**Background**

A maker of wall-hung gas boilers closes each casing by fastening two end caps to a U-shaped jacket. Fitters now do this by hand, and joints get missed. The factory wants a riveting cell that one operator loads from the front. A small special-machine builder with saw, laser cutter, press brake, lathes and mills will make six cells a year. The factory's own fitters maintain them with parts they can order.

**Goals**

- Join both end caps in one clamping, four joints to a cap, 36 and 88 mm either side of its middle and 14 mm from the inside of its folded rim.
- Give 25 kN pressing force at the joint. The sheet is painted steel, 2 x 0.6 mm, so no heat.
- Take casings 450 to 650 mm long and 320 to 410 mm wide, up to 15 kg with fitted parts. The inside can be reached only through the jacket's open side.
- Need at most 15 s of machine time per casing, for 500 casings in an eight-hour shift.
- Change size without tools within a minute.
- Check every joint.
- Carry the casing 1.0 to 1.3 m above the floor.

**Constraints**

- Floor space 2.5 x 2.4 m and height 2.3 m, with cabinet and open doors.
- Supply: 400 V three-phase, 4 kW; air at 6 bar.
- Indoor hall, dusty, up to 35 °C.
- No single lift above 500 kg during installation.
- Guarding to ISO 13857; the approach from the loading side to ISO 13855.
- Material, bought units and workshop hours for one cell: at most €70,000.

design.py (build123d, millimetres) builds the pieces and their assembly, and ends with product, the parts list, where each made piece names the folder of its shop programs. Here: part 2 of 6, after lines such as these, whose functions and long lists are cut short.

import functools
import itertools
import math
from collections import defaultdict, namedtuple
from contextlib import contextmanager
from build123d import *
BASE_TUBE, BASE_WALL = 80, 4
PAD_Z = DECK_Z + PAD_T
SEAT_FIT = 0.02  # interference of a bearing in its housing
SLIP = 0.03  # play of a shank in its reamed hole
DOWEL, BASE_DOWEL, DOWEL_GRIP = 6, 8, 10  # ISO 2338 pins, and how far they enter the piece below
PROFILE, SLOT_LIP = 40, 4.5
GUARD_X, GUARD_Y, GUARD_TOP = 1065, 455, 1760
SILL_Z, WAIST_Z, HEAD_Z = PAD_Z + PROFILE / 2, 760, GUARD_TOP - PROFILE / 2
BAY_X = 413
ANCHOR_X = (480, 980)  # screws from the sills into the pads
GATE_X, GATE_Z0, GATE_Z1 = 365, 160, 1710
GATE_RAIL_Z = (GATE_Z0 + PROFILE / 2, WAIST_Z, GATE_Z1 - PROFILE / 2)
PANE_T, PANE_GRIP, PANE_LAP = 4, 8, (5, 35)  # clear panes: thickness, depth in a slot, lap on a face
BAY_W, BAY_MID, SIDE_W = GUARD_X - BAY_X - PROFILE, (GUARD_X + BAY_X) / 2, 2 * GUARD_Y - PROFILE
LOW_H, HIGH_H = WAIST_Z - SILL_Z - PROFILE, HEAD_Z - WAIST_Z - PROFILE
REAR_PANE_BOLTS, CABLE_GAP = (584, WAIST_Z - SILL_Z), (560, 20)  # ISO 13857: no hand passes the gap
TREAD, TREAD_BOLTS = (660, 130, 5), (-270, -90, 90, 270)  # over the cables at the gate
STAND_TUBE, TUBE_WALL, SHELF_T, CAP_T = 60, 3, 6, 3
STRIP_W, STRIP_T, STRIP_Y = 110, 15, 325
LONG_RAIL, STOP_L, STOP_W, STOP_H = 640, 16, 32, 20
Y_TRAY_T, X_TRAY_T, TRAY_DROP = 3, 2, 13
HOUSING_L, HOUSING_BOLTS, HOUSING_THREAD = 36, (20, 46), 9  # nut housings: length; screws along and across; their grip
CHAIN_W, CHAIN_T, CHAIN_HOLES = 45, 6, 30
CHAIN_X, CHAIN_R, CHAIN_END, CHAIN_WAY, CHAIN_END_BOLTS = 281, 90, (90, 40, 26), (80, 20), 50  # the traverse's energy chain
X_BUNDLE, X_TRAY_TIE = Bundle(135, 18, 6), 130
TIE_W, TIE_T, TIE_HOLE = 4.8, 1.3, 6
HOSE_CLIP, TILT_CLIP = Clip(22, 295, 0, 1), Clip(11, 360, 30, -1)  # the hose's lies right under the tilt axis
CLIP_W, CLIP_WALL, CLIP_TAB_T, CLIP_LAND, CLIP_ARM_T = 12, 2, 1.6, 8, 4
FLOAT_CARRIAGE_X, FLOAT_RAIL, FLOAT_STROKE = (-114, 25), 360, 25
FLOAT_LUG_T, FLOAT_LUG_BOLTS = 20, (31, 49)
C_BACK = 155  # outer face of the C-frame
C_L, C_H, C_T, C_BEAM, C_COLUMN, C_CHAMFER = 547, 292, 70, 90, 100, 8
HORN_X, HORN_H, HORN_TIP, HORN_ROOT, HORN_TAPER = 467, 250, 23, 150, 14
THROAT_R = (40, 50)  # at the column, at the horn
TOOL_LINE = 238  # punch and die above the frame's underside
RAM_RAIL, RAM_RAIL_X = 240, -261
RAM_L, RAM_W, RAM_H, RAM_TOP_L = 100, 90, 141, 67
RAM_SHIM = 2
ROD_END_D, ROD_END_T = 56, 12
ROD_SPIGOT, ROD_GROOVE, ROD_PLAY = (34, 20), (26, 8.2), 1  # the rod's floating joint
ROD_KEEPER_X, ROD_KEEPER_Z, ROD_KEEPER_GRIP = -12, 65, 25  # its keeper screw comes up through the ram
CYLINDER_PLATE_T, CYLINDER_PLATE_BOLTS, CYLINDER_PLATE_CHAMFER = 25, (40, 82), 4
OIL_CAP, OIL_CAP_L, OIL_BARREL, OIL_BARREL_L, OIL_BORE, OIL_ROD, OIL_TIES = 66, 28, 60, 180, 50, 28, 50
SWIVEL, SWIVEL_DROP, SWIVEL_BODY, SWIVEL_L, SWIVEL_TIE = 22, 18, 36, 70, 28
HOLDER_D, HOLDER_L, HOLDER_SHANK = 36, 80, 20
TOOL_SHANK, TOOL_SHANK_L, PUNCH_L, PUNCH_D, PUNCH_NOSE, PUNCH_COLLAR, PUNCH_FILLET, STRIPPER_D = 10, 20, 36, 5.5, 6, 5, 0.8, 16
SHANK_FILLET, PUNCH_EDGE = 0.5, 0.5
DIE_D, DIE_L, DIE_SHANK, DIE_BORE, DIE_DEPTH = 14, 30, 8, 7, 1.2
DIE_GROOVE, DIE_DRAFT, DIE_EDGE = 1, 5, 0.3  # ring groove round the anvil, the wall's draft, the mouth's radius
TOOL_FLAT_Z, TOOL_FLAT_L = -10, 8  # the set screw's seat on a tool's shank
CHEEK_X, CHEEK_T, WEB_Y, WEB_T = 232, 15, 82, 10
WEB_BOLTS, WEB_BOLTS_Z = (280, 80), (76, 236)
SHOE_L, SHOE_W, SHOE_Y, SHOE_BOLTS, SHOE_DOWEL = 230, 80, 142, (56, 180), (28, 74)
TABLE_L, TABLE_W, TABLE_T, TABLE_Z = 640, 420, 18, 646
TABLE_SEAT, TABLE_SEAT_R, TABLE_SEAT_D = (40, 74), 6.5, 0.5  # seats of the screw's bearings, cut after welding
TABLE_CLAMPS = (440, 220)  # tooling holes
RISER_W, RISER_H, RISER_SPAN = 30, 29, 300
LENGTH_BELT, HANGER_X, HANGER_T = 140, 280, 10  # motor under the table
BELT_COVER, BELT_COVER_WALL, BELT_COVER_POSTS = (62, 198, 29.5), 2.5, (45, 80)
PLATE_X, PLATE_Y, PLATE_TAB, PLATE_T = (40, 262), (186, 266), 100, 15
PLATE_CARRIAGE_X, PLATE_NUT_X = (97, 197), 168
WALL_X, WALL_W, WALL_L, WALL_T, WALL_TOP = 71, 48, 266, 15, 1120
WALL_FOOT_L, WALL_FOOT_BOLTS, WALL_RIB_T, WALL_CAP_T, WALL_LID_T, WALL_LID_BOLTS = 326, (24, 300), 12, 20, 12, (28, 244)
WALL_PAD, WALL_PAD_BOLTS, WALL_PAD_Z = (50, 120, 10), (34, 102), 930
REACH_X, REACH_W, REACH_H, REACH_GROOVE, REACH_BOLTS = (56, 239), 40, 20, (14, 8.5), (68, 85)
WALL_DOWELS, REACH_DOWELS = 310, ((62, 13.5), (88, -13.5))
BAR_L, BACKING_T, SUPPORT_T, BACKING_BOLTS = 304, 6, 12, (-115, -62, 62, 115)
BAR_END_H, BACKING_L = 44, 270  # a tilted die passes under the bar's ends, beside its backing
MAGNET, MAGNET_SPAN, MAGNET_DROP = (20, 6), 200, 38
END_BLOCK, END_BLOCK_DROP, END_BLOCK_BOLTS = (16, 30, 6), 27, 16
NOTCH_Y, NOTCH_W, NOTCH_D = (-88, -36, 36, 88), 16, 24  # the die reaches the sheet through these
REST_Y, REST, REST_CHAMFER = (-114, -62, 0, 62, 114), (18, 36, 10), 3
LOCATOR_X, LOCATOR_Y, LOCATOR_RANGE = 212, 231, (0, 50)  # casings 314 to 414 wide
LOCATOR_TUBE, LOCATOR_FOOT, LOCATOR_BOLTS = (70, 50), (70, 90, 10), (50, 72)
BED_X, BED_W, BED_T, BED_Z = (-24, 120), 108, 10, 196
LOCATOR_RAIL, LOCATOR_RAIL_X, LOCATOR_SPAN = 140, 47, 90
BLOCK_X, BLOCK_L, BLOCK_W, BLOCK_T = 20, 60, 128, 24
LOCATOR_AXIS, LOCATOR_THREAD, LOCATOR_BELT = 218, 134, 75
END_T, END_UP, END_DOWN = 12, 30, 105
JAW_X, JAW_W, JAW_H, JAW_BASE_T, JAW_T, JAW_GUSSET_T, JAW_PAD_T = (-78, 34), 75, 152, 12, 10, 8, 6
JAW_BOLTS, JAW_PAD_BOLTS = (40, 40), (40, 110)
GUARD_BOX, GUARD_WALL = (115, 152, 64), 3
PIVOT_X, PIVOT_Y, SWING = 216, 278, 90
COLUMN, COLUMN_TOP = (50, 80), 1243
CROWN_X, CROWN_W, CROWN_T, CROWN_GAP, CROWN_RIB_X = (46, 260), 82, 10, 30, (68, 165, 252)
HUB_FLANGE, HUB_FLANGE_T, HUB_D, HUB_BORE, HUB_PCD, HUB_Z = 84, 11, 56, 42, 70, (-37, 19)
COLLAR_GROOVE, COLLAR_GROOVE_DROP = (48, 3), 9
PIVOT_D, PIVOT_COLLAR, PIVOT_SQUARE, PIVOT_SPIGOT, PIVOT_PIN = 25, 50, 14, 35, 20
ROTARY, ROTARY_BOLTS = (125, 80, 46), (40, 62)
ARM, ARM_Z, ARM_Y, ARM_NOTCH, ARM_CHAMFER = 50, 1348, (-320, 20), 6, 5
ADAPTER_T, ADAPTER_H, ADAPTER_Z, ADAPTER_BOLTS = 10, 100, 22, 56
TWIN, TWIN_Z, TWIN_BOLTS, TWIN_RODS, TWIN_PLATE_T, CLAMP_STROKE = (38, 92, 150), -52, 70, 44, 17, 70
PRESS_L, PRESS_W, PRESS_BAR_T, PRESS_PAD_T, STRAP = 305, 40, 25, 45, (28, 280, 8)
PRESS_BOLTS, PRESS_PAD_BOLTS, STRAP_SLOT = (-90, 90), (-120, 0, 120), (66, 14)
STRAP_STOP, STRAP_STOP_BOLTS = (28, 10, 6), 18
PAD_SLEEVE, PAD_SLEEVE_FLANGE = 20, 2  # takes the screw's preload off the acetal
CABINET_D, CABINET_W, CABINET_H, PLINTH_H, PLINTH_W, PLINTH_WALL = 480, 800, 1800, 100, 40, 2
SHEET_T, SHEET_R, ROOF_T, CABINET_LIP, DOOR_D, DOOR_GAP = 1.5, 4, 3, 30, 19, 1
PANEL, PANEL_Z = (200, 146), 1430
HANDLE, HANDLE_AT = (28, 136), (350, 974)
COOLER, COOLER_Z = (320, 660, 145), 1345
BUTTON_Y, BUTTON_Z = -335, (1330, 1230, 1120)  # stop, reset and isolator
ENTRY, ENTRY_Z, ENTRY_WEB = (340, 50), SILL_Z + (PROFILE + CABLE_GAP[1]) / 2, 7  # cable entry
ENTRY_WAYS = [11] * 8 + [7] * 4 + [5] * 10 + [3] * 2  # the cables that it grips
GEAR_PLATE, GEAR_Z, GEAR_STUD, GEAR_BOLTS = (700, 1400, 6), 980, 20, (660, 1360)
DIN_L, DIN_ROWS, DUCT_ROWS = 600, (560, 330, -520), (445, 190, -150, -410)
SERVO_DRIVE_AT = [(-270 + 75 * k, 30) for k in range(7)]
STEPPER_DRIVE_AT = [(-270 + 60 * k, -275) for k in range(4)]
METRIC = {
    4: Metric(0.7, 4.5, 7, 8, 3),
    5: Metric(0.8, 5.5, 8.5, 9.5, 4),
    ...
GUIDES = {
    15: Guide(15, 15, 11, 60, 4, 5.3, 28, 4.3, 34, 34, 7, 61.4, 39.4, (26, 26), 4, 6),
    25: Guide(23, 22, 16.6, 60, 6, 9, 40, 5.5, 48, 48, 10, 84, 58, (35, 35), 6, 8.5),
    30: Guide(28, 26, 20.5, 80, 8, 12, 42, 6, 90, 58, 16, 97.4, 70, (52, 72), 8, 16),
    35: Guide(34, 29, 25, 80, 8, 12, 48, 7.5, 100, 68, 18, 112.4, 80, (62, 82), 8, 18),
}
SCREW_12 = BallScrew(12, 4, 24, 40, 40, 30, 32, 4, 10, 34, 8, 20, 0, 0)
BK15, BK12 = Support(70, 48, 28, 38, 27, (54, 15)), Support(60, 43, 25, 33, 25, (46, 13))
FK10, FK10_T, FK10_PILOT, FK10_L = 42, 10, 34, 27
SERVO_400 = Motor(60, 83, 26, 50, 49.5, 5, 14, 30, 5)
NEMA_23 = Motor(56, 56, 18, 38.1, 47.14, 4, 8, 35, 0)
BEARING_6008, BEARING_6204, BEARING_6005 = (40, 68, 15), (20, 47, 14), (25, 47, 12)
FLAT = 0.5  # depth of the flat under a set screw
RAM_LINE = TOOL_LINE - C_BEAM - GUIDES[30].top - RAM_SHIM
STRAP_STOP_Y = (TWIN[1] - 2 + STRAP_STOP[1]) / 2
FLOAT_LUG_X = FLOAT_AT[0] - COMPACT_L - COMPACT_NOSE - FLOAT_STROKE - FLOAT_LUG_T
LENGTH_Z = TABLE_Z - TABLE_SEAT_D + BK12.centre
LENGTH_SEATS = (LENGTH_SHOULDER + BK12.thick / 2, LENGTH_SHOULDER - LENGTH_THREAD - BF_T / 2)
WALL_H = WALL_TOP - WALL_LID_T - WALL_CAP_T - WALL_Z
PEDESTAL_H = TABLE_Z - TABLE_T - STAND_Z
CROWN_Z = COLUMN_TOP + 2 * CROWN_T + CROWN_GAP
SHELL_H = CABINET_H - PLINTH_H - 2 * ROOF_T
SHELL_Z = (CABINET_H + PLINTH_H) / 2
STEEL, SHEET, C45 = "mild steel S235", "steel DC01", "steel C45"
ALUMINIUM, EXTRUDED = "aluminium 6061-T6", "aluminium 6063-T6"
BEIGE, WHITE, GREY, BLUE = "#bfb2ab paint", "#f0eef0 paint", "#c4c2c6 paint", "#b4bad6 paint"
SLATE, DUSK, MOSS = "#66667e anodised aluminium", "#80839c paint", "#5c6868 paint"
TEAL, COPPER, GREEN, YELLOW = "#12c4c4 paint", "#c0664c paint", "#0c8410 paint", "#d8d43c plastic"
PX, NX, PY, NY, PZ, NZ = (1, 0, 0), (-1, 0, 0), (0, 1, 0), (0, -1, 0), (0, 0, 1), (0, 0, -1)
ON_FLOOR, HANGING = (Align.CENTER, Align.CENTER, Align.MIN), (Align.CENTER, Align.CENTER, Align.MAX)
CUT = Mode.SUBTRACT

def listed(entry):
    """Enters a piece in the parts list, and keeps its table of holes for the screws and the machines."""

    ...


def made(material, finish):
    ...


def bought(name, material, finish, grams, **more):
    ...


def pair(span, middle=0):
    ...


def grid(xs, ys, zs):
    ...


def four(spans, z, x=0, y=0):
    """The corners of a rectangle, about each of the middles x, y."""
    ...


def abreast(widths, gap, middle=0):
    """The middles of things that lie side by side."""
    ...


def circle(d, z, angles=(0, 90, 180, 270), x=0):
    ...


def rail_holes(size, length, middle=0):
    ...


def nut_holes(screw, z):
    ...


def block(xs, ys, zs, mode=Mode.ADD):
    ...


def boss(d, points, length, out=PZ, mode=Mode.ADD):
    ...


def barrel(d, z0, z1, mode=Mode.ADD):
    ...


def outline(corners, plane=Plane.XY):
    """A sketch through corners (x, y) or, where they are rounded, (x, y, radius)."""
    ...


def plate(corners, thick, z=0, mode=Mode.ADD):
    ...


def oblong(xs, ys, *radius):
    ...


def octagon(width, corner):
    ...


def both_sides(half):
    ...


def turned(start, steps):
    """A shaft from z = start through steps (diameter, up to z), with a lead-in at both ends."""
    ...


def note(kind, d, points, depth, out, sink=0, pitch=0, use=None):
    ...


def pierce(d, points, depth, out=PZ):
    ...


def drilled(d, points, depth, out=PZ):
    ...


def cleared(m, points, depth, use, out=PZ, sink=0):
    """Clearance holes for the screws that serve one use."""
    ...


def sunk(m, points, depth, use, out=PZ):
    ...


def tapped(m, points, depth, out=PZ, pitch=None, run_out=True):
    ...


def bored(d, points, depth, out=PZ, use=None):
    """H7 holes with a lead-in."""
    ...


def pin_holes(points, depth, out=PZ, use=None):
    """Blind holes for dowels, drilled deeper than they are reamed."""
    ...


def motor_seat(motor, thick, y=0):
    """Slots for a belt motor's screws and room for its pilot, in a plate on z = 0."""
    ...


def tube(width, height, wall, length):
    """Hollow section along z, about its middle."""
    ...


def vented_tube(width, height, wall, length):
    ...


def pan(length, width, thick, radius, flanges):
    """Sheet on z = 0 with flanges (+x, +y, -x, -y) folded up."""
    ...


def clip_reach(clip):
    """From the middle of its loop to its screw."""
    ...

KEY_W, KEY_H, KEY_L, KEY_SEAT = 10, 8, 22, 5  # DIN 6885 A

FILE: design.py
@made("alloy steel 42CrMo4", "#a89498 paint")
def make_c_frame():
    tip = -HORN_X - HORN_TIP
    side = [
        (0, 0), (0, C_H), (-C_COLUMN, C_H), (-C_COLUMN, C_BEAM, THROAT_R[0]), (-HORN_X, C_BEAM, THROAT_R[1]), (-HORN_X, HORN_H),
        (tip, HORN_H), (tip, TOOL_LINE - 14, 12), (-C_L, HORN_ROOT), (-C_L, 67), (tip, 0),
    ]
    lean = (C_H - HORN_ROOT) * math.tan(math.radians(HORN_TAPER))
    with BuildPart() as yoke:
        plate(side, C_T, -C_T / 2)
        rims = [e for e in yoke.edges() if abs(e.center().Z) > C_T / 2 - 1]
        chamfer([e for e in rims if -HORN_X - 1 < e.center().X < 1 - C_COLUMN and e.center().Y > 1], C_CHAMFER)
        for s in (1, -1):  # the horn tapers to reach into the casing's corners
            wedge = [(HORN_ROOT, s * C_T / 2), (C_H, s * C_T / 2), (C_H, s * (C_T / 2 - lean))]
            extrude(outline(wedge, Plane.YZ.offset(-C_L)), amount=C_L / 2, dir=PX, mode=CUT)
        drilled(OIL_ROD + 4, [(0, TOOL_LINE, 0)], C_COLUMN, PX)
        tapped(8, grid(0, pair(CYLINDER_PLATE_BOLTS[1], TOOL_LINE), pair(CYLINDER_PLATE_BOLTS[0])), 22, PX)
        bored(DIE_SHANK, [(-HORN_X, TOOL_LINE, 0)], HORN_TIP, PX)
        tapped(5, [(TOOL_FLAT_Z - HORN_X, HORN_H, 0)], HORN_H - TOOL_LINE - DIE_SHANK / 4, PY, run_out=False)
        tapped(8, grid(rail_holes(35, FLOAT_RAIL, -FLOAT_RAIL / 2), 0, 0), 16, NY)
        tapped(8, grid(rail_holes(30, RAM_RAIL, RAM_RAIL_X), C_BEAM, 0), 18, PY)
        tapped(8, grid(FLOAT_LUG_X + FLOAT_LUG_T / 2 - C_BACK, FLOAT_LUG_BOLTS, C_T / 2), 18)
    return yoke.part


@made(C45, DUSK)
def make_cylinder_plate():
    with BuildPart() as flange:
        plate(oblong(pair(C_T), (-61, C_H - TOOL_LINE)), CYLINDER_PLATE_T)
        chamfer(flange.edges().filter_by(Axis.X).group_by(Axis.Z)[-1].sort_by(Axis.Y)[-1], CYLINDER_PLATE_CHAMFER)
        bored(OIL_ROD + 12, [(0, 0, CYLINDER_PLATE_T)], CYLINDER_PLATE_T)
        sunk(8, four(CYLINDER_PLATE_BOLTS, CYLINDER_PLATE_T), CYLINDER_PLATE_T, "frame")
        sunk(8, four((OIL_TIES,) * 2, 0), CYLINDER_PLATE_T, "cylinder", NZ)
    return flange.part


@made("aluminium 7075-T6", DUSK)
def make_ram_block():
    side = [(0, 0), (0, RAM_H), (-RAM_TOP_L, RAM_H), (-RAM_TOP_L, 80, 12), (-RAM_L, 47), (-RAM_L, 0)]
    with BuildPart() as ram:
        extrude(outline(side, Plane.XZ), amount=RAM_W / 2, both=True)
        chamfer(ram.edges().filter_by(Axis.X).group_by(Axis.Z)[-1], 12)
        drilled(ROD_SPIGOT[0] + 2 * ROD_PLAY, [(0, 0, RAM_LINE)], ROD_SPIGOT[1] + 2, PX)
        cleared(8, [(ROD_KEEPER_X, 0, 0)], ROD_KEEPER_Z, "keeper", NZ, sink=10)
        tapped(8, [(ROD_KEEPER_X, 0, ROD_KEEPER_Z)], ROD_KEEPER_GRIP, NZ, run_out=False)
        bored(HOLDER_SHANK, [(-RAM_TOP_L, 0, RAM_LINE)], 24, NX)
        for y, out in zip(pair(RAM_W), (NY, PY)):  # set screws for the holder
            drilled(9, [(12 - RAM_TOP_L, y, RAM_LINE)], 20, out)
            tapped(8, [(12 - RAM_TOP_L, y - 20 * out[1], RAM_LINE)], RAM_W / 2 - 28, out, run_out=False)
        tapped(8, four(GUIDES[30].bolts, 0, -RAM_L / 2), 16, NZ)
    return ram.part


@made("alloy steel 42CrMo4", "bright steel")
def make_rod_end():
    """Its flange pushes the ram and floats on it; the tip of a keeper screw in its groove draws the ram back."""
    (d, length), (groove, width) = ROD_SPIGOT, ROD_GROOVE
    with BuildPart() as end:
        turned(-length, [*zip((d, groove), pair(width, ROD_KEEPER_X)), (d, 0), (ROD_END_D, ROD_END_T)])
        tapped(20, [(0, 0, ROD_END_T)], ROD_END_T + length, pitch=1.5, run_out=False)
        drilled(5, [(ROD_END_D / 2, 0, ROD_END_T / 2)], ROD_END_D / 2, PX)  # for a tommy bar
    return end.part


@made(SHEET, "ground steel")
def make_ram_shim():
    """Ground to the measured heights of die seat and ram, it brings the punch level with the die."""
    with BuildPart() as shim:
        Box(GUIDES[30].steel, GUIDES[30].car_w, RAM_SHIM, align=ON_FLOOR)
        drilled(METRIC[8].clear, four(GUIDES[30].bolts, RAM_SHIM), RAM_SHIM)
    return shim.part


@made("alloy steel 42CrMo4", "bright steel")
def make_punch_holder():
    with BuildPart() as holder:
        turned(-22, [(HOLDER_SHANK - SLIP, 0), (HOLDER_D, HOLDER_L)])
        bored(TOOL_SHANK, [(0, 0, HOLDER_L)], TOOL_SHANK_L + 2)
        tapped(6, [(0, -HOLDER_D / 2, HOLDER_L + TOOL_FLAT_Z)], HOLDER_D / 2, NY, run_out=False)
    return holder.part


def root_at(tool, z):
    return tool.edges().filter_by(GeomType.CIRCLE).filter_by_position(Axis.Z, z - 0.1, z + 0.1).sort_by(SortBy.RADIUS)[0]


def flat_level(shank):
    return (shank - SLIP) / 2 - FLAT


def shank_flat(shank, side):
    """The set screw sits in it, so that stripping can't pull the tool out."""
    block(pair(shank), (side * flat_level(shank), side * shank), pair(TOOL_FLAT_L, TOOL_FLAT_Z), CUT)


@made("tool steel O1", "ground steel")
def make_punch():
    with BuildPart() as punch:
        turned(-TOOL_SHANK_L, [(TOOL_SHANK - SLIP, 0), (STRIPPER_D, PUNCH_COLLAR), (TOOL_SHANK, PUNCH_L - PUNCH_NOSE), (PUNCH_D, PUNCH_L - 1)])
        barrel(PUNCH_D, PUNCH_L - 2, PUNCH_L)
        fillet(punch.edges().group_by(Axis.Z)[-1], PUNCH_EDGE)  # it draws the sheet, and must not cut it
        fillet([root_at(punch, z) for z in (PUNCH_COLLAR, PUNCH_L - PUNCH_NOSE)], PUNCH_FILLET)
        fillet(root_at(punch, 0), SHANK_FILLET)
        shank_flat(TOOL_SHANK, -1)
    return punch.part


@made("tool steel O1", "ground steel")
def make_die():
    """A fixed round die: the lower sheet flows into the groove round the anvil, and the upper one spreads into it."""
    anvil, radius = DIE_L - DIE_DEPTH, DIE_BORE / 2
    mouth = radius + DIE_DEPTH * math.tan(math.radians(DIE_DRAFT))
    with BuildPart() as die:
        turned(-TOOL_SHANK_L, [(DIE_SHANK - SLIP, 0), (DIE_D, DIE_L)])
        with BuildSketch(Plane.XZ):
            with BuildLine():
                Polyline((radius, anvil), (mouth, DIE_L), (0, DIE_L), (0, anvil), (radius - DIE_GROOVE, anvil))
                ThreePointArc((radius - DIE_GROOVE, anvil), (radius - DIE_GROOVE / 2, anvil - DIE_GROOVE / 2), (radius, anvil))
            make_face()
        revolve(axis=Axis.Z, mode=CUT)
        fillet(root_at(die, DIE_L), DIE_EDGE)
        fillet(root_at(die, 0), SHANK_FILLET)
        shank_flat(DIE_SHANK, 1)
    return die.part


# ======================================================================== Fixture

@made(STEEL, BEIGE)
def make_pedestal_shoe():
    with BuildPart() as shoe:
        Box(SHOE_W, SHOE_L, STRIP_T, align=ON_FLOOR)
        cleared(10, four(SHOE_BOLTS, STRIP_T), STRIP_T, "base")
        bored(BASE_DOWEL, [(*SHOE_DOWEL, STRIP_T)], STRIP_T, use="driven pin")
    return shoe.part


@made(STEEL, BEIGE)
def make_pedestal_cheek():
    """It leans forward over the intensifier."""
    with BuildPart() as cheek:
        plate([(35, 0), (250, 0), (200, PEDESTAL_H), (-200, PEDESTAL_H), (-200, PEDESTAL_H - 28)], CHEEK_T)
        plate([(44, 85, 4), (44, PEDESTAL_H - 55, 8), (-135, PEDESTAL_H - 55, 8)], CHEEK_T, mode=CUT)
    return cheek.part


@made(STEEL, BEIGE)
def make_pedestal_web():
    with BuildPart() as web:
        plate(oblong(pair(2 * CHEEK_X - CHEEK_T), (0, PEDESTAL_H)), WEB_T)
        tapped(6, four(WEB_BOLTS, WEB_T, y=WEB_BOLTS_Z), WEB_T)
    return web.part


@made(STEEL, BEIGE)
def make_table():
    with BuildPart() as table:
        Box(TABLE_L, TABLE_W, TABLE_T, align=ON_FLOOR)
        plate(oblong((HANGER_X + HANGER_T + 4, TABLE_L), pair(BELT_COVER[0] + 6), 6), TABLE_T, mode=CUT)  # way for the belt
        tapped(5, four(BK12.bolts[::-1], TABLE_T, LENGTH_SEATS[0]), TABLE_T)
        tapped(5, grid(LENGTH_SEATS[1], pair(BK12.bolts[0]), TABLE_T), TABLE_T)
        for x in LENGTH_SEATS:
            plate(oblong(pair(TABLE_SEAT[0], x), pair(TABLE_SEAT[1]), TABLE_SEAT_R), TABLE_SEAT_D, TABLE_T - TABLE_SEAT_D, CUT)
        tapped(6, four(TABLE_CLAMPS, TABLE_T), TABLE_T)
        sunk(5, grid(HANGER_X + HANGER_T / 2, pair(76), TABLE_T), TABLE_T, "hanger")
    return table.part


@made(STEEL, GREY)
def make_rail_riser():
    with BuildPart() as riser:
        Box(TABLE_L, RISER_W, RISER_H, align=ON_FLOOR)
        tapped(6, grid(rail_holes(25, LONG_RAIL), 0, RISER_H), 14)
    return riser.part


@made(STEEL, BEIGE)
def make_motor_hanger():
    top = LENGTH_BELT - LENGTH_Z + TABLE_Z - TABLE_T
    with BuildPart() as hanger:
        plate(oblong(pair(90), (-35, top)), HANGER_T)
        motor_seat(SERVO_400, HANGER_T)  # 60 mm servo flange
        tapped(4, grid(0, BELT_COVER_POSTS, 0), HANGER_T, NZ)
        tapped(5, grid(pair(76), top, HANGER_T / 2), 14, PY)
    return hanger.part


@made("PA12", "grey plastic")
def make_length_belt_cover():
    """Its closed face lies on z = 0, over the motor's shaft; two posts stand inside the belt."""
    (width, height, depth), wall = BELT_COVER, BELT_COVER_WALL
    with BuildPart() as cover:
        plate(oblong(pair(width), pair(height, LENGTH_BELT / 2 - 3), 6), depth - 6)
        plate(oblong(pair(width - 2 * wall), pair(height - 2 * wall, LENGTH_BELT / 2 - 3), 6 - wall), depth, wall, CUT)
        boss(14, grid(0, BELT_COVER_POSTS, 0), depth)
        cleared(4, grid(0, BELT_COVER_POSTS, 0), depth, "hanger", NZ, sink=depth - 4)
    return cover.part


@made(STEEL, BEIGE)
def make_fixture_plate():
    tab = PLATE_X[1] - PLATE_TAB
    half = [(PLATE_X[0], PLATE_Y[0]), (tab - 32, PLATE_Y[0]), (tab, PLATE_Y[0] + 32), (tab, PLATE_Y[1]), (PLATE_X[1], PLATE_Y[1])]
    with BuildPart() as slide:
        plate([*[(x, -y) for x, y in half], *reversed(half)], PLATE_T)
        sunk(6, four(GUIDES[25].bolts, PLATE_T, PLATE_CARRIAGE_X, pair(RISER_SPAN)), PLATE_T, "carriages")
        cleared(6, four(HOUSING_BOLTS, PLATE_T, PLATE_NUT_X), PLATE_T, "nut", sink=8)
        tapped(8, four(WALL_FOOT_BOLTS, PLATE_T, WALL_X), PLATE_T)
        bored(DOWEL, grid(WALL_X, pair(WALL_DOWELS), PLATE_T), PLATE_T)
        tapped(6, four(LOCATOR_BOLTS[::-1], PLATE_T, LOCATOR_X, pair(2 * LOCATOR_Y)), PLATE_T)
        bored(DOWEL, four((LOCATOR_BOLTS[1], 2 * LOCATOR_Y), PLATE_T, LOCATOR_X), PLATE_T)
    return slide.part


@made(STEEL, BEIGE)
def make_wall_foot():
    with BuildPart() as foot:
        Box(WALL_W, WALL_FOOT_L, WALL_T, align=ON_FLOOR)
        sunk(8, four(WALL_FOOT_BOLTS, WALL_T), WALL_T, "plate")
        bored(DOWEL, grid(0, pair(WALL_DOWELS), WALL_T), WALL_T, use="driven pin")
    return foot.part


@made(STEEL, BEIGE)
def make_wall_web():
    with BuildPart() as web:
        plate(oblong(pair(WALL_L), (0, WALL_H)), WALL_T)
    return web.part


@made(STEEL, BEIGE)
def make_wall_rib():
    with BuildPart() as rib:
        Box(WALL_W - WALL_T, WALL_RIB_T, WALL_H, align=ON_FLOOR)
    return rib.part


@made(STEEL, BEIGE)
def make_wall_shelf():
    with BuildPart() as shelf:
        Box(WALL_W - WALL_T, WALL_L - 2 * WALL_RIB_T, WALL_T, align=ON_FLOOR)
    return shelf.part


@made(STEEL, BEIGE)
def make_wall_cap():
    with BuildPart() as cap:
        Box(WALL_W, WALL_L, WALL_CAP_T, align=ON_FLOOR)
        tapped(6, four(WALL_LID_BOLTS, WALL_CAP_T), 12)
        tapped(8, grid([x - WALL_X for x in REACH_BOLTS], 0, WALL_CAP_T), WALL_CAP_T)
        pin_holes([(x - WALL_X, y, WALL_CAP_T) for x, y in REACH_DOWELS], DOWEL_GRIP + 2)
    return cap.part


@made(STEEL, BEIGE)
def make_wall_pad():
    with BuildPart() as pad:
        Box(*WALL_PAD, align=ON_FLOOR)
        tapped(6, four(WALL_PAD_BOLTS, WALL_PAD[2]), WALL_PAD[2])
    return pad.part


@made(ALUMINIUM, WHITE)
def make_wall_top():
    with BuildPart() as top:
        Box(WALL_W, WALL_L, WALL_LID_T, align=ON_FLOOR)
        sunk(6, four(WALL_LID_BOLTS, WALL_LID_T), WALL_LID_T, "wall")
        drilled(METRIC[8].clear, grid([x - WALL_X for x in REACH_BOLTS], 0, WALL_LID_T), WALL_LID_T)
        bored(DOWEL, [(x - WALL_X, y, WALL_LID_T) for x, y in REACH_DOWELS], WALL_LID_T)
        tapped(8, [*four((WALL_LID_BOLTS[0], 90), WALL_LID_T), *grid(0, pair(130), WALL_LID_T)], WALL_LID_T)  # for other casings' rests
    return top.part


@made(STEEL, BEIGE)
def make_reach_bar():
    length, floor = REACH_X[1] - REACH_X[0], REACH_H / 2 - REACH_GROOVE[1]
    with BuildPart() as bar:
        Box(REACH_W, REACH_H, length, align=ON_FLOOR)
        block(pair(REACH_GROOVE[0]), (floor, REACH_H), (0, length), CUT)
        cleared(8, grid(0, floor, [x - REACH_X[0] for x in REACH_BOLTS]), REACH_H - REACH_GROOVE[1], "wall", PY)
        bored(DOWEL, [(y, REACH_H / 2, x - REACH_X[0]) for x, y in REACH_DOWELS], REACH_H, PY, "driven pin")
    return bar.part


def die_notches(thick):
    """The work lies on y = 0."""
    for x in NOTCH_Y:
        plate(oblong(pair(NOTCH_W, x), (-NOTCH_D, 10), 3), thick, mode=CUT)


SENSOR_DROP, BACKING_DROP = 34, 33


@made(STEEL, BEIGE)
def make_backing_plate():
    with BuildPart() as backing:
        plate(both_sides([(BACKING_L / 2, -52), (BACKING_L / 2, -REST[2]), (REACH_W / 2, -REST[2]), (REACH_W / 2, 0)]), BACKING_T)
        die_notches(BACKING_T)
        tapped(5, grid(BACKING_BOLTS, -BACKING_DROP, BACKING_T), BACKING_T)
        drilled(10, [(0, -SENSOR_DROP, BACKING_T)], BACKING_T)
    return backing.part


def support_bar(depth):
    step_in = [(BACKING_L / 2, -depth, 4), (BACKING_L / 2, -BAR_END_H, 4)] if depth > BAR_END_H else []
    half = [(80, -depth), (84, -depth - 8), (112, -depth - 8), (116, -depth), *step_in, (BAR_L / 2, -BAR_END_H, 4), (BAR_L / 2, -REST[2], 4)]
    with BuildPart() as bar:
        plate(both_sides(half), SUPPORT_T)
        die_notches(SUPPORT_T)
        sunk(5, grid(BACKING_BOLTS, -BACKING_DROP, SUPPORT_T), SUPPORT_T, "backing")
        tapped(8, [(0, -SENSOR_DROP, SUPPORT_T)], SUPPORT_T, pitch=1)
        tapped(4, [p for x in REST_Y for p in grid(pair(18, x), -REST[2], SUPPORT_T / 2)], 8, PY)
        tapped(4, grid(pair(MAGNET_SPAN), -MAGNET_DROP, SUPPORT_T), SUPPORT_T)
        tapped(4, four((BAR_L - END_BLOCK[0], END_BLOCK_BOLTS), SUPPORT_T, y=-END_BLOCK_DROP), SUPPORT_T)
    return bar.part


@made(STEEL, MOSS)
def make_left_support_bar():
    return support_bar(BAR_END_H)


@made(STEEL, MOSS)
def make_right_support_bar():
    return support_bar(76)


@made(C45, BLUE)
def make_rest_block():
    with BuildPart() as rest:
        block((0, REST[0]), pair(REST[1]), (0, REST[2]))
        chamfer(rest.edges().filter_by(Axis.Y).group_by(Axis.Z)[-1].sort_by(Axis.X)[-1], REST_CHAMFER)  # clears the cap's bend
        sunk(4, grid(SUPPORT_T / 2, pair(18), REST[2]), REST[2], "bar")
    return rest.part


@made(C45, DUSK)
def make_end_block():
    """Backs the end cap's corner, flush with the rests and the magnets."""
    with BuildPart() as end:
        Box(*END_BLOCK, align=ON_FLOOR)
        cleared(4, grid(0, pair(END_BLOCK_BOLTS), END_BLOCK[2]), END_BLOCK[2], "bar", sink=3)
    return end.part


# ======================================================================== Locators

@made(STEEL, BLUE)
def make_locator_foot():
    with BuildPart() as foot:
        Box(*LOCATOR_FOOT, align=ON_FLOOR)
        sunk(6, four(LOCATOR_BOLTS, LOCATOR_FOOT[2]), LOCATOR_FOOT[2], "plate")
        bored(DOWEL, grid(0, pair(LOCATOR_BOLTS[1]), LOCATOR_FOOT[2]), LOCATOR_FOOT[2], use="driven pin")
    return foot.part


@made(STEEL, DUSK)
def make_locator_column():
    with BuildPart() as column:
        vented_tube(*LOCATOR_TUBE[::-1], TUBE_WALL, BED_Z - BED_T - LOCATOR_FOOT[2])
    return column.part


END_BOLTS = (-34, -22, 22, 34)


@made(STEEL, BLUE)
def make_locator_bed():
    with BuildPart() as bed:
        plate(oblong(BED_X, pair(BED_W)), BED_T)
        tapped(4, grid(rail_holes(15, LOCATOR_RAIL, LOCATOR_RAIL_X), pair(LOCATOR_SPAN), BED_T), BED_T)
        tapped(5, grid(BED_X[1], END_BOLTS, BED_T / 2), 14, PX)
    return bed.part


@made(ALUMINIUM, GREY)
def make_locator_end_plate():
    with BuildPart() as end:
        plate(oblong(pair(BED_W), (-END_DOWN, END_UP)), END_T)
        bored(FK10_PILOT, [(0, 0, 0)], END_T, NZ)
        tapped(4, circle(FK10, 0, (45, 135, 225, 315)), END_T, NZ)
        motor_seat(NEMA_23, END_T, -LOCATOR_BELT)  # NEMA 23 face
        sunk(5, grid(END_BOLTS, BED_Z - BED_T / 2 - LOCATOR_AXIS, END_T), END_T, "bed")
        for x, out in zip(pair(BED_W), (NX, PX)):
            tapped(4, grid(x, (-80, 0), END_T / 2), 8, out)
    return end.part


BLOCK_RISE = BED_Z + GUIDES[15].top - LOCATOR_AXIS  # the carriages' tops above the screw


@made(ALUMINIUM, GREY)
def make_locator_block():
    top = BLOCK_RISE + BLOCK_T
    with BuildPart() as slide:
        plate(both_sides([(24, -SCREW_12.flats / 2), (24, BLOCK_RISE), (BLOCK_W / 2, BLOCK_RISE), (BLOCK_W / 2, top)]), BLOCK_L)
        bored(SCREW_12.nut_d, [(0, 0, 0)], BLOCK_L, NZ)
        tapped(4, nut_holes(SCREW_12, 0), 12, NZ)
        along, across = GUIDES[15].bolts
        sunk(4, [p for x in pair(LOCATOR_SPAN) for p in grid(pair(across, x), top, pair(along, BLOCK_L / 2))], BLOCK_T, "carriages", PY)
        tapped(6, grid(pair(JAW_BOLTS[1]), top, pair(JAW_BOLTS[0], BLOCK_L / 2)), 12, PY)
    return slide.part


@made(STEEL, BLUE)
def make_locator_base():
    with BuildPart() as base:
        plate(oblong(JAW_X, pair(JAW_W)), JAW_BASE_T)
        sunk(6, four(JAW_BOLTS, JAW_BASE_T), JAW_BASE_T, "block")
    return base.part

@made(STEEL, DUSK)
def make_locator_upright():
    with BuildPart() as upright:
        Box(JAW_W, JAW_H, JAW_T, align=ON_FLOOR)
        tapped(4, four(JAW_PAD_BOLTS, JAW_T), JAW_T)
    return upright.part


@made(STEEL, DUSK)
def make_locator_gusset():
    length, height = JAW_X[1] - JAW_X[0] - 4, JAW_H - JAW_BASE_T
    with BuildPart() as gusset:
        plate([(0, 0), (length, 0), (length, 5), (6, height), (0, height)], JAW_GUSSET_T)
    return gusset.part


@made("acetal (POM)", YELLOW)
def make_locator_pad():
    with BuildPart() as pad:
        Box(JAW_W, JAW_H, JAW_PAD_T, align=ON_FLOOR)
        cleared(4, four(JAW_PAD_BOLTS, JAW_PAD_T), JAW_PAD_T, "upright", sink=3)
    return pad.part


GUARD_DROP, GUARD_LAP = 33, 12  # the guard's middle below the screw; how far it reaches past the end plate


@made("resin", "clear")
def make_belt_guard():
    """Its closed face lies on z = 0."""
    width, height, depth = GUARD_BOX
    with BuildPart() as guard:
        plate(oblong(pair(width), pair(height, -GUARD_DROP), 2), depth)
        block(pair(BED_W), pair(height - 2 * GUARD_WALL, -GUARD_DROP), (GUARD_WALL, depth), CUT)
        for x, out in zip(pair(width), (NX, PX)):
            cleared(4, grid(x, (-80, 0), depth - GUARD_LAP - END_T / 2), (width - BED_W) / 2, "plate", out)
    return guard.part


# ======================================================================== Swing clamps

STUB_Y = WALL_L / 2 + 2 * WALL_PAD[2]
COLUMN_Z = WALL_PAD_Z - COLUMN[1] / 2


@made(STEEL, DUSK)
def make_column_flange():
    with BuildPart() as flange:
        Box(*WALL_PAD, align=ON_FLOOR)
        cleared(6, four(WALL_PAD_BOLTS, WALL_PAD[2]), WALL_PAD[2], "wall")
    return flange.part


@made(STEEL, DUSK)
def make_column_stub():
    with BuildPart() as stub:
        vented_tube(*COLUMN, BASE_WALL, PIVOT_Y - COLUMN[1] / 2 - STUB_Y)
    return stub.part


@made(STEEL, DUSK)
def make_clamp_column():
    with BuildPart() as column:
        tube(*COLUMN, BASE_WALL, COLUMN_TOP - COLUMN_Z)
        for x, out in zip(pair(COLUMN[0]), (NX, PX)):  # spare tapped holes
            tapped(5, grid(x, pair(40), pair(20, (COLUMN_TOP - COLUMN_Z) / 2 - 30)), BASE_WALL, out)
    return column.part


@made(STEEL, DUSK)
def make_column_gusset():
    with BuildPart() as gusset:
        plate([(0, 0), (0, -55), (6, -55), (50, -6), (50, 0)], CROWN_T)
    return gusset.part


CROWN = oblong([x - PIVOT_X for x in CROWN_X], pair(CROWN_W), 4)


@made(STEEL, BEIGE)
def make_lower_crown_plate():
    with BuildPart() as lower:
        plate(CROWN, CROWN_T)
        barrel(44, 0, CROWN_T, CUT)
        tapped(6, four(ROTARY_BOLTS, CROWN_T), CROWN_T)
    return lower.part


@made(STEEL, BEIGE)
def make_upper_crown_plate():
    with BuildPart() as upper:
        plate(CROWN, CROWN_T)
        bored(HUB_D, [(0, 0, CROWN_T)], CROWN_T)
        tapped(6, circle(HUB_PCD, CROWN_T, (45, 135, 225, 315)), CROWN_T)
    return upper.part


@made(STEEL, BEIGE)
def make_crown_rib():
    with BuildPart() as rib:
        Box(CROWN_T, CROWN_W - 12, CROWN_GAP, align=ON_FLOOR)
    return rib.part


@made(STEEL, BEIGE)
def make_crown_web():
    with BuildPart() as web:
        Box(CROWN_RIB_X[1] - CROWN_RIB_X[0] - CROWN_T, CROWN_T, CROWN_GAP, align=ON_FLOOR)
    return web.part


@made(C45, BLUE)
def make_pivot_housing():
    outer, width = BEARING_6005[1] - SEAT_FIT, BEARING_6005[2]
    with BuildPart() as housing:
        turned(HUB_Z[0], [(HUB_D - 2 * SLIP, 0), (HUB_FLANGE, HUB_FLANGE_T), (HUB_D, HUB_Z[1])])
        barrel(HUB_BORE, *HUB_Z, CUT)
        bored(outer, [(0, 0, HUB_Z[1])], width)
        bored(outer, [(0, 0, HUB_Z[0])], width, NZ)
        sunk(6, circle(HUB_PCD, HUB_FLANGE_T, (45, 135, 225, 315)), HUB_FLANGE_T, "crown")
    return housing.part


PIVOT_THREAD = (HUB_Z[0] - 9, HUB_Z[0] + 1)  # M25 x 1.5 for the lock nut
PIVOT_END = COLUMN_TOP - CROWN_Z - 14


@made(C45, "bright steel")
def make_pivot_shaft():
    seat = ARM_Z - CROWN_Z
    steps = [
        (19, PIVOT_THREAD[0]), (PIVOT_D, HUB_Z[1]), (30, HUB_Z[1] + 2), (PIVOT_COLLAR + 4, seat - 18),
        *zip((PIVOT_COLLAR, COLLAR_GROOVE[0]), pair(COLLAR_GROOVE[1], seat - COLLAR_GROOVE_DROP)),
        (PIVOT_COLLAR, seat), (PIVOT_D - SLIP, seat + PIVOT_SPIGOT),
    ]
    with BuildPart() as shaft:
        turned(PIVOT_END, steps)
        with PolarLocations(0, 4):  # ISO 5211 square for the rotary actuator
            block((PIVOT_SQUARE / 2, PIVOT_D), pair(PIVOT_D), (PIVOT_END, PIVOT_THREAD[0] - 1), CUT)
        bored(6, [(PIVOT_D / 2 + 1, 0, seat + PIVOT_PIN)], PIVOT_D + 2, PX)
    return shaft.part


def clamp_arm(hand):
    """The cylinder's notch lies toward +x on the right-hand arm (hand = 1)."""
    with BuildPart() as arm:
        extrude(outline(octagon(ARM, ARM_CHAMFER), Plane((0, ARM_Y[1], ARM / 2), PX, NY)), amount=ARM_Y[1] - ARM_Y[0], dir=NY)
        block((ARM_NOTCH, ARM), (ARM_Y[0], TWIN[1] / 2 + 2 - PIVOT_Y), (0, ARM), CUT)
        if hand < 0:
            mirror(about=Plane.YZ, mode=Mode.REPLACE)
        bored(PIVOT_D, [(0, 0, 0)], PIVOT_SPIGOT + 2, NZ)
        bored(6, [(hand * ARM / 2, 0, PIVOT_PIN)], ARM, (hand, 0, 0))
        tapped(6, grid(hand * ARM_NOTCH, pair(ADAPTER_BOLTS, -PIVOT_Y), pair(24, ARM / 2)), 14, (hand, 0, 0))
    return arm.part


@made(ALUMINIUM, BEIGE)
def make_right_clamp_arm():
    return clamp_arm(1)


@made(ALUMINIUM, BEIGE)
def make_left_clamp_arm():
    return clamp_arm(-1)


@made(STEEL, BEIGE)
def make_cylinder_adapter():
    with BuildPart() as adapter:
        Box(TWIN[1], ADAPTER_H, ADAPTER_T, align=ON_FLOOR)
        sunk(6, four((ADAPTER_BOLTS, 24), ADAPTER_T, y=ARM / 2 - ADAPTER_Z), ADAPTER_T, "arm")
        tapped(6, grid(0, pair(TWIN_BOLTS), ADAPTER_T), ADAPTER_T)
    return adapter.part


@made(STEEL, WHITE)
def make_slotted_strap():
    thick = STRAP[2]
    with BuildPart() as strap:
        Box(*STRAP, align=ON_FLOOR)
        for width, z in ((METRIC[6].clear, 0), (STRAP_SLOT[1], thick / 2)):  # stepped slots let the bar shift across the casing
            with BuildSketch(Plane.XY.offset(z)):
                with Locations(*[(0, y) for y in PRESS_BOLTS]):
                    SlotCenterToCenter(STRAP_SLOT[0], width, rotation=90)
            extrude(amount=thick, mode=CUT)
        note("slot", 6, grid(0, PRESS_BOLTS, thick / 2), thick / 2, PZ, use="bar")
        sunk(5, grid(0, pair(60), 0), thick, "cylinder", NZ)
        tapped(4, four((STRAP_STOP_BOLTS, 2 * STRAP_STOP_Y), thick), thick)
    return strap.part


@made(STEEL, WHITE)
def make_strap_stop():
    """Squares the strap to the cylinder's plate."""
    with BuildPart() as stop:
        Box(*STRAP_STOP, align=ON_FLOOR)
        cleared(4, grid(pair(STRAP_STOP_BOLTS), 0, STRAP_STOP[2]), STRAP_STOP[2], "strap")
    return stop.part


@made(ALUMINIUM, DUSK)
def make_pressure_bar():
    with BuildPart() as bar:
        Box(PRESS_W, PRESS_L, PRESS_BAR_T, align=ON_FLOOR)
        chamfer(bar.edges().filter_by(Axis.X).group_by(Axis.Z)[-1], 12)
        tapped(6, grid(0, PRESS_BOLTS, PRESS_BAR_T), 14)
        tapped(6, grid(0, PRESS_PAD_BOLTS, 0), 15, NZ)
    return bar.part


@made("acetal (POM)", "#5c6868 plastic")
def make_pressure_pad():
    with BuildPart() as pad:
        Box(PRESS_W, PRESS_L, PRESS_PAD_T, align=ON_FLOOR)
        cleared(8, grid(0, PRESS_PAD_BOLTS, 0), PRESS_PAD_T, "sleeves", NZ, sink=PRESS_PAD_T - PAD_SLEEVE)
    return pad.part


# ======================================================================== Guard

def tee_slot(face, opening, lip, width, depth):
    """Corners of a T-slot in the face that lies at y = face."""
    neck = width / 2 - (depth - lip) * 0.7
    return both_sides([(opening / 2, face), (opening / 2, face - lip), (width / 2, face - lip), (width / 2, face - lip - (depth - lip) * 0.3), (neck, face - depth)])


def guard_profile(length, keyed_x=(), keyed_y=()):
    """Profile 40 x 40, slot 8, about its middle: tapped M8 at both ends, with holes for the key where a rail joins it."""
    plate(oblong(pair(PROFILE), pair(PROFILE), 3), length, -length / 2)
    for turn in (0, 90, 180, 270):
        plane = Plane.XY.rotated((0, 0, turn))
        extrude(outline(tee_slot(PROFILE / 2, 8.2, SLOT_LIP, 20, 12.5), plane), amount=length / 2, both=True, mode=CUT)
        extrude(outline(oblong((12, 17.5), (12, 17.5)), plane), amount=length / 2, both=True, mode=CUT)
    barrel(6.8, -length / 2, length / 2, CUT)
    for z, out in zip(pair(length), (NZ, PZ)):
        tapped(8, [(0, 0, z)], 28, out, run_out=False)
    if keyed_x:
        drilled(7, grid(PROFILE / 2, 0, keyed_x), PROFILE, PX)
    if keyed_y:
        drilled(7, grid(0, PROFILE / 2, keyed_y), PROFILE, PY)


@made(EXTRUDED, SLATE)
def make_corner_post():
    joints = [z - (PAD_Z + GUARD_TOP) / 2 for z in (SILL_Z, WAIST_Z, HEAD_Z)]
    with BuildPart() as post:
        guard_profile(GUARD_TOP - PAD_Z, joints, joints)
    return post.part


@made(EXTRUDED, SLATE)
def make_guard_sill():
    with BuildPart() as sill:
        guard_profile(2 * GUARD_X - PROFILE, keyed_y=pair(2 * BAY_X))
        cleared(6, grid(0, PROFILE / 2, [s * x for s in (1, -1) for x in ANCHOR_X]), PROFILE, "base", PY, sink=PANE_GRIP + 6.5)
    return sill.part


@made(EXTRUDED, SLATE)
def make_guard_long_bar():
    with BuildPart() as bar:
        guard_profile(2 * GUARD_X - PROFILE, keyed_y=pair(2 * BAY_X))
    return bar.part


@made(EXTRUDED, SLATE)
def make_guard_side_bar():
    with BuildPart() as bar:
        guard_profile(SIDE_W)
    return bar.part


@made(EXTRUDED, SLATE)
def make_guard_rear_bar():
    with BuildPart() as bar:
        guard_profile(BAY_W)
    return bar.part


@made(EXTRUDED, SLATE)
def make_short_post():
    with BuildPart() as post:
        guard_profile(LOW_H)
    return post.part


@made(EXTRUDED, SLATE)
def make_gate_post():
    with BuildPart() as post:
        guard_profile(HEAD_Z - SILL_Z - PROFILE, [WAIST_Z - (HEAD_Z + SILL_Z) / 2])
    return post.part


@made(EXTRUDED, SLATE)
def make_gate_stile():
    with BuildPart() as stile:
        guard_profile(GATE_Z1 - GATE_Z0, [z - (GATE_Z0 + GATE_Z1) / 2 for z in GATE_RAIL_Z])
    return stile.part


@made(EXTRUDED, SLATE)
def make_gate_bar():
    with BuildPart() as bar:
        guard_profile(2 * GATE_X - PROFILE)
    return bar.part


@made(STEEL, BEIGE)
def make_tread_plate():
    length, width, thick = TREAD
    with BuildPart() as tread:
        plate(oblong(pair(length), (PROFILE / 2 - width, PROFILE / 2), 10), thick)
        cleared(5, grid(TREAD_BOLTS, 0, thick), thick, "sill")
    return tread.part


PANE = "clear polycarbonate pane 4 mm, cut to size"
SLOT_PANE = (f"{PANE}, with its edge gasket for an 8 mm slot", "PC", "clear")


def slot_pane(width, height):
    """Fills an opening of that size; the gasket sits in the slots, and its lips on the profiles."""
    with BuildPart() as pane:
        Box(width + 2 * PANE_GRIP, height + 2 * PANE_GRIP, 8.15)
        Box(width, height, 11)
        Box(width - 4, height - 4, 11, mode=CUT)
        Box(width, height, PANE_T)
    return pane.part


@bought(*SLOT_PANE, 2670)
def make_low_side_pane():
    return slot_pane(SIDE_W, LOW_H)


@bought(*SLOT_PANE, 4180)
def make_high_side_pane():
    return slot_pane(SIDE_W, HIGH_H)


@bought(*SLOT_PANE, 1900)
def make_outer_front_pane():
    return slot_pane(BAY_W, LOW_H)


@bought(*SLOT_PANE, 2410)
def make_middle_front_pane():
    return slot_pane(2 * BAY_X - PROFILE, LOW_H)


@bought(*SLOT_PANE, 1950)
def make_low_gate_pane():
    return slot_pane(2 * GATE_X - PROFILE, WAIST_Z - GATE_RAIL_Z[0] - PROFILE)


@bought(*SLOT_PANE, 3170)
def make_high_gate_pane():
    return slot_pane(2 * GATE_X - PROFILE, GATE_RAIL_Z[2] - WAIST_Z - PROFILE)


@bought(*SLOT_PANE, 2970)
def make_high_rear_pane():
    return slot_pane(BAY_W, HIGH_H)


@bought(f"{PANE} and drilled", "PC", "clear", 1820)
def make_low_rear_pane():
    """It lies on the frame's outer face, clear of the traverse motor, and lifts off over the cables."""
    with BuildPart() as pane:
        Box(BAY_W + 2 * PANE_LAP[0], LOW_H + 2 * PANE_LAP[1], PANE_T, align=ON_FLOOR)
        plate(oblong(pair(CABLE_GAP[0]), (-LOW_H, CABLE_GAP[1] - LOW_H / 2), 5), PANE_T, mode=CUT)
        cleared(5, four(REAR_PANE_BOLTS, PANE_T), PANE_T, "profile")
    return pane.part


# ======================================================================== Cabinet

SIDE_FLANGES, DOOR_FLANGES = (CABINET_LIP, 0, CABINET_LIP, 0), (DOOR_D,) * 4
COOLER_BOLTS, ENTRY_BOLTS = (COOLER[0] - 40, COOLER[1] - 40), (ENTRY[0] + 24, ENTRY[1])
ENTRY_X = abreast(ENTRY_WAYS, ENTRY_WEB)
BUTTON_HOLE = 22.5  # IEC 60947-5-1 panel hole


@made(STEEL, WHITE)
def make_plinth_long_tube():
    with BuildPart() as bar:
        tube(PLINTH_W, PLINTH_H, PLINTH_WALL, CABINET_W)
    return bar.part


@made(STEEL, WHITE)
def make_plinth_short_tube():
    with BuildPart() as bar:
        vented_tube(PLINTH_W, PLINTH_H, PLINTH_WALL, CABINET_D - 2 * PLINTH_W)
    return bar.part


@made(SHEET, WHITE)
def make_cabinet_roof():
    """The floor is the same."""
    with BuildPart() as roof:
        plate(oblong(pair(CABINET_D), pair(CABINET_W), SHEET_R + SHEET_T), ROOF_T)
    return roof.part


@made(SHEET, "#d8c0dc paint")
def make_cabinet_near_side():
    with BuildPart() as side:
        pan(CABINET_D, SHELL_H, SHEET_T, SHEET_R, SIDE_FLANGES)
        plate(oblong(pair(ENTRY[0]), pair(ENTRY[1], ENTRY_Z - SHELL_Z), 3), SHEET_T, mode=CUT)
        cleared(5, four(ENTRY_BOLTS, SHEET_T, y=ENTRY_Z - SHELL_Z), SHEET_T, "entry")
    return side.part


@made(SHEET, WHITE)
def make_cabinet_far_side():
    with BuildPart() as side:
        pan(CABINET_D, SHELL_H, SHEET_T, SHEET_R, SIDE_FLANGES)
        for y in pair(400, COOLER_Z - SHELL_Z):  # the cooler's air ways
            plate(oblong(pair(220), pair(140, y), 10), SHEET_T, mode=CUT)
        cleared(6, four(COOLER_BOLTS, SHEET_T, y=COOLER_Z - SHELL_Z), SHEET_T, "cooler")
    return side.part


@made(SHEET, WHITE)
def make_cabinet_back():
    with BuildPart() as back:
        Box(CABINET_W - 20, SHELL_H, SHEET_T, align=ON_FLOOR)
    return back.part


@made(SHEET, WHITE)
def make_cabinet_sill():
    """The lintel is the same; with the sides' lips they are the gasket's seat."""
    with BuildPart() as sill:
        Box(CABINET_W - 2 * CABINET_LIP, CABINET_LIP, SHEET_T, align=ON_FLOOR)
    return sill.part


@made(SHEET, WHITE)
def make_cabinet_door():
    with BuildPart() as door:
        pan(CABINET_W, CABINET_H - PLINTH_H, SHEET_T, SHEET_R, DOOR_FLANGES)
        block(pair(PANEL[0] - 8), pair(PANEL[1] - 8, PANEL_Z - SHELL_Z), (0, SHEET_T), CUT)
        block(pair(HANDLE[0] - 6, HANDLE_AT[0]), pair(HANDLE[1] - 16, HANDLE_AT[1] - SHELL_Z), (0, SHEET_T), CUT)
        drilled(BUTTON_HOLE, grid(BUTTON_Y, [z - SHELL_Z for z in BUTTON_Z], SHEET_T), SHEET_T)
    return door.part


@made(STEEL, WHITE)
def make_gear_plate_boss():
    with BuildPart() as stud:
        barrel(20, 0, GEAR_STUD)
        tapped(8, [(0, 0, GEAR_STUD)], GEAR_STUD)
    return stud.part


SERVO_DRIVE, STEPPER_DRIVE, DIN_BOLTS = (50, 160, 150), (34, 118, 76), (-280, 280)


@made("aluminium 5052-H32", "aluminium")
def make_gear_plate():
    thick = GEAR_PLATE[2]
    with BuildPart() as sheet:
        plate(oblong(pair(GEAR_PLATE[0]), pair(GEAR_PLATE[1]), 5), thick)
        cleared(8, four(GEAR_BOLTS, thick), thick, "cabinet")
        tapped(4, grid(DIN_BOLTS, DIN_ROWS + DUCT_ROWS, thick), thick)
        for size, places in ((SERVO_DRIVE, SERVO_DRIVE_AT), (STEPPER_DRIVE, STEPPER_DRIVE_AT)):
            tapped(4, [p for x, y in places for p in grid(x, pair(size[1] + 14, y), thick)], thick)
    return sheet.part


# ======================================================================== Bought: screws, pins and keys

def socket(across, top, depth):
    extrude(outline([p[:2] for p in circle(across / math.cos(math.pi / 6), 0, range(0, 360, 60))], Plane.XY.offset(top)), amount=depth, dir=NZ, mode=CUT)


@functools.cache
def make_screw(standard, m, length):
    size = METRIC[m]
    with BuildPart() as screw:
        barrel(m, -length, 0)
        if standard == "ISO4762":
            barrel(size.head, 0, m)
            socket(size.key, m, 0.55 * m)
        elif standard == "ISO7380":
            dome = [(0, 0), (0.88 * m, 0), (0.88 * m, 0.1 * m), (0.72 * m, 0.33 * m), (0.42 * m, 0.55 * m), (0, 0.55 * m)]
            revolve(outline(dome, Plane.XZ), Axis.Z)
            socket(0.625 * m, 0.55 * m, 0.35 * m)
        else:
            socket(m / 2, 0, 0.4 * m)
    return screw.part


def dowel(length, d=DOWEL):
    with BuildPart() as pin:
        turned(0, [(d, length)])
    return pin.part


@listed({"bought": "ISO2338 6x20"})
def make_dowel():
    return dowel(20)


@listed({"bought": "ISO2338 6x40"})
def make_long_dowel():
    return dowel(40)


@listed({"bought": "ISO2338 8x24"})
def make_base_dowel():
    return dowel(24, BASE_DOWEL)


@listed({"bought": "ISO2338 6x50"})
def make_cross_pin():
    return dowel(ARM)


@bought("parallel key DIN 6885 A 10 x 8 x 22", "steel", "bright steel", 12)
def make_parallel_key():
    with BuildPart() as key:
        with BuildSketch():
            SlotOverall(KEY_L, KEY_W)
        extrude(amount=KEY_H)
    return key.part


@bought("slide-in T-nut M5, 20 long, for an 8 mm slot", "mild steel", "zinc steel", 10)
def make_slot_nut():
    with BuildPart() as nut:
        extrude(outline(both_sides([(4, -6.4), (6.75, -4), (6.75, 0), (3.9, 0), (3.9, 1.2)]), Plane.YZ), amount=10, both=True)
        tapped(5, [(0, 0, 1.2)], 7.6)
    return nut.part


@bought("flanged compression limiter for M6, 9 x 20", "mild steel", "zinc steel", 6)
def make_pad_sleeve():
    with BuildPart() as sleeve:
        turned(-PAD_SLEEVE_FLANGE, [(METRIC[8].head, 0), (METRIC[8].clear - SLIP, PAD_SLEEVE)])
        cleared(6, [(0, 0, -PAD_SLEEVE_FLANGE)], PAD_SLEEVE + PAD_SLEEVE_FLANGE, "bar", NZ)
    return sleeve.part


@bought("large washer ISO 7093 for M6, 18 x 1.6", "steel", "zinc steel", 2.8)
def make_stop_washer():
    with BuildPart() as washer:
        barrel(18, 0, 1.6)
        cleared(6, [(0, 0, 1.6)], 1.6, "screw")
    return washer.part


@bought("ferrite pot magnet 20 x 6 with M4 stud, 30 N", "steel", "zinc steel", 11)
def make_pot_magnet():
    """A pair holds an end cap until the jacket is on."""
    with BuildPart() as pot:
        turned(-8, [(4, 0), MAGNET])
        note("stud", 4, [(0, 0, 0)], 8, PZ, pitch=METRIC[4].pitch)
        pierce(MAGNET[0] - 3, [(0, 0, MAGNET[1])], 0.2)
    return pot.part


@bought("end bracket with strain-relief clamp, for an energy chain 90 x 26, R 90", "PA6-GF30", "black plastic", 45)
def make_chain_end():
    """The chain leaves toward +y; its 540 mm of links are left off"""
    _, length, height = CHAIN_END
    with BuildPart() as end:
        Box(*CHAIN_END, align=ON_FLOOR)
        block(pair(CHAIN_WAY[0]), (8 - length / 2, length), (3, height), CUT)
        block(pair(CHAIN_WAY[0]), pair(length), pair(CHAIN_WAY[1], height / 2), CUT)
        cleared(5, grid(pair(CHAIN_END_BOLTS), 0, 3), 3, "seat")
    return end.part


def p_clip(size):
    """The leads run along y; band and cushion are drawn as one"""
    middle, screw = (0, -CLIP_W / 2, size.d / 2 + CLIP_WALL), clip_reach(size)
    with BuildPart() as clip:
        block((0, screw + size.tab * CLIP_W / 2), pair(CLIP_W), (0, CLIP_TAB_T))
        boss(size.d + 2 * CLIP_WALL, [middle], CLIP_W, PY)
        boss(size.d, [middle], CLIP_W, PY, CUT)
        cleared(5, [(screw, 0, CLIP_TAB_T)], CLIP_TAB_T, "arm")
    return clip.part


@bought("cushioned P-clip DIN 3016, 22 x 12, for M5", "steel", "zinc steel", 10)
def make_hose_clip():
    return p_clip(HOSE_CLIP)


@bought("cushioned P-clip DIN 3016, 11 x 12, for M5", "steel", "zinc steel", 6)
def make_tilt_cable_clip():
    return p_clip(TILT_CLIP)


def hexagon_nut(m, pitch, across, height, flange=0):
    with BuildPart() as nut:
        with BuildSketch():
            RegularPolygon(across / 2, 6, major_radius=False)
        extrude(amount=height)
        if flange:
            barrel(flange, 0, 1)
        tapped(m, [(0, 0, height)], height, pitch=pitch)
    return nut.part


@bought("serrated flange nut M4, DIN 6923", "steel", "zinc steel", 1.2)
def make_flange_nut_4():
    return hexagon_nut(4, METRIC[4].pitch, 7, 4.5, 10)


@bought("serrated flange nut M5, DIN 6923", "steel", "zinc steel", 1.8)
def make_flange_nut_5():
    return hexagon_nut(5, METRIC[5].pitch, 8, 5, 11.8)


@bought("thin lock nut M8 x 1 for a proximity switch", "stainless steel", "stainless steel", 3)
def make_switch_nut():
    return hexagon_nut(8, 1, 13, 4)


@bought("insulated earth lug with a ring for M6, for 6 mm2", "copper", "tin", 1.8)
def make_ring_terminal():
    with BuildPart() as lug:
        barrel(12, 0, 1)
        block((0, 11), pair(5), (0, 1))
        boss(6.7, [(10, 0, 2.8)], 14, PX)
        cleared(6, [(0, 0, 1)], 1, "boss")
    return lug.part


def cable_tie(width, below, above):
    """Closed round a carrier whose face is y = 0 and the leads above it; drawn square"""
    with BuildPart() as tie:
        plate(oblong(pair(width + 2 * TIE_T), (-below - TIE_T, above + TIE_T), TIE_T), TIE_W, -TIE_W / 2)
        block(pair(width), (-below, above), pair(TIE_W), CUT)
        block(pair(8), (-below - 5.6, -below), pair(7.9))
    return tie.part


SHORT_TIE = ("black nylon tie for flat cable bundles, 4.8 wide, 200 long", "PA6", "black plastic", 1.5)
LONG_TIE = ("black nylon tie for flat cable bundles, 4.8 wide, 370 long", "PA6", "black plastic", 2.6)
TRUNK_W = 89  # the leads beside the rear sill


@bought(*SHORT_TIE)
def make_feed_arm_tie():
    return cable_tie(X_BUNDLE.span - TIE_T, CHAIN_T, X_BUNDLE.height)


@bought(*SHORT_TIE)
def make_feed_tray_tie():
    return cable_tie(X_BUNDLE.span - TIE_T, X_TRAY_T, X_BUNDLE.height)


@bought(*SHORT_TIE)
def make_swivel_tie():
    return cable_tie(SWIVEL, SWIVEL, HEAD_TUBE.d)


@bought(*LONG_TIE)
def make_column_tie():
    return cable_tie(*COLUMN, 8)


@bought(*LONG_TIE)
def make_trunk_tie():
    return cable_tie(PROFILE, PROFILE, TRUNK_W)


def lock_nut(d, pitch, outer, length):
    with BuildPart() as nut:
        barrel(outer, 0, length)
        with PolarLocations(outer / 2, 4):
            Box(3, 4, length, align=ON_FLOOR, mode=CUT)
        tapped(d, [(0, 0, length)], length, pitch=pitch)
    return nut.part


@bought("self-locking bearing nut M25 x 1.5", "steel", "blackened steel", 25)
def make_lock_nut_25():
    return lock_nut(25, 1.5, 34, 7)


@bought("self-locking bearing nut M15 x 1", "steel", "blackened steel", 12)
def make_lock_nut_15():
    return lock_nut(15, 1, 23, 8)


@bought("self-locking bearing nut M12 x 1", "steel", "blackened steel", 9)
def make_lock_nut_12():
    return lock_nut(12, 1, 20, 8)


@bought("self-locking bearing nut M10 x 1", "steel", "blackened steel", 6)
def make_lock_nut_10():
    return lock_nut(10, 1, 18, 6)


# ======================================================================== Bought: bearings and guides

def inner_race(bore, outer, z0, z1):
    barrel(outer, z0, z1)
    barrel(outer + 4, z0 + 2, z1 - 2)
    barrel(bore, z0, z1, CUT)
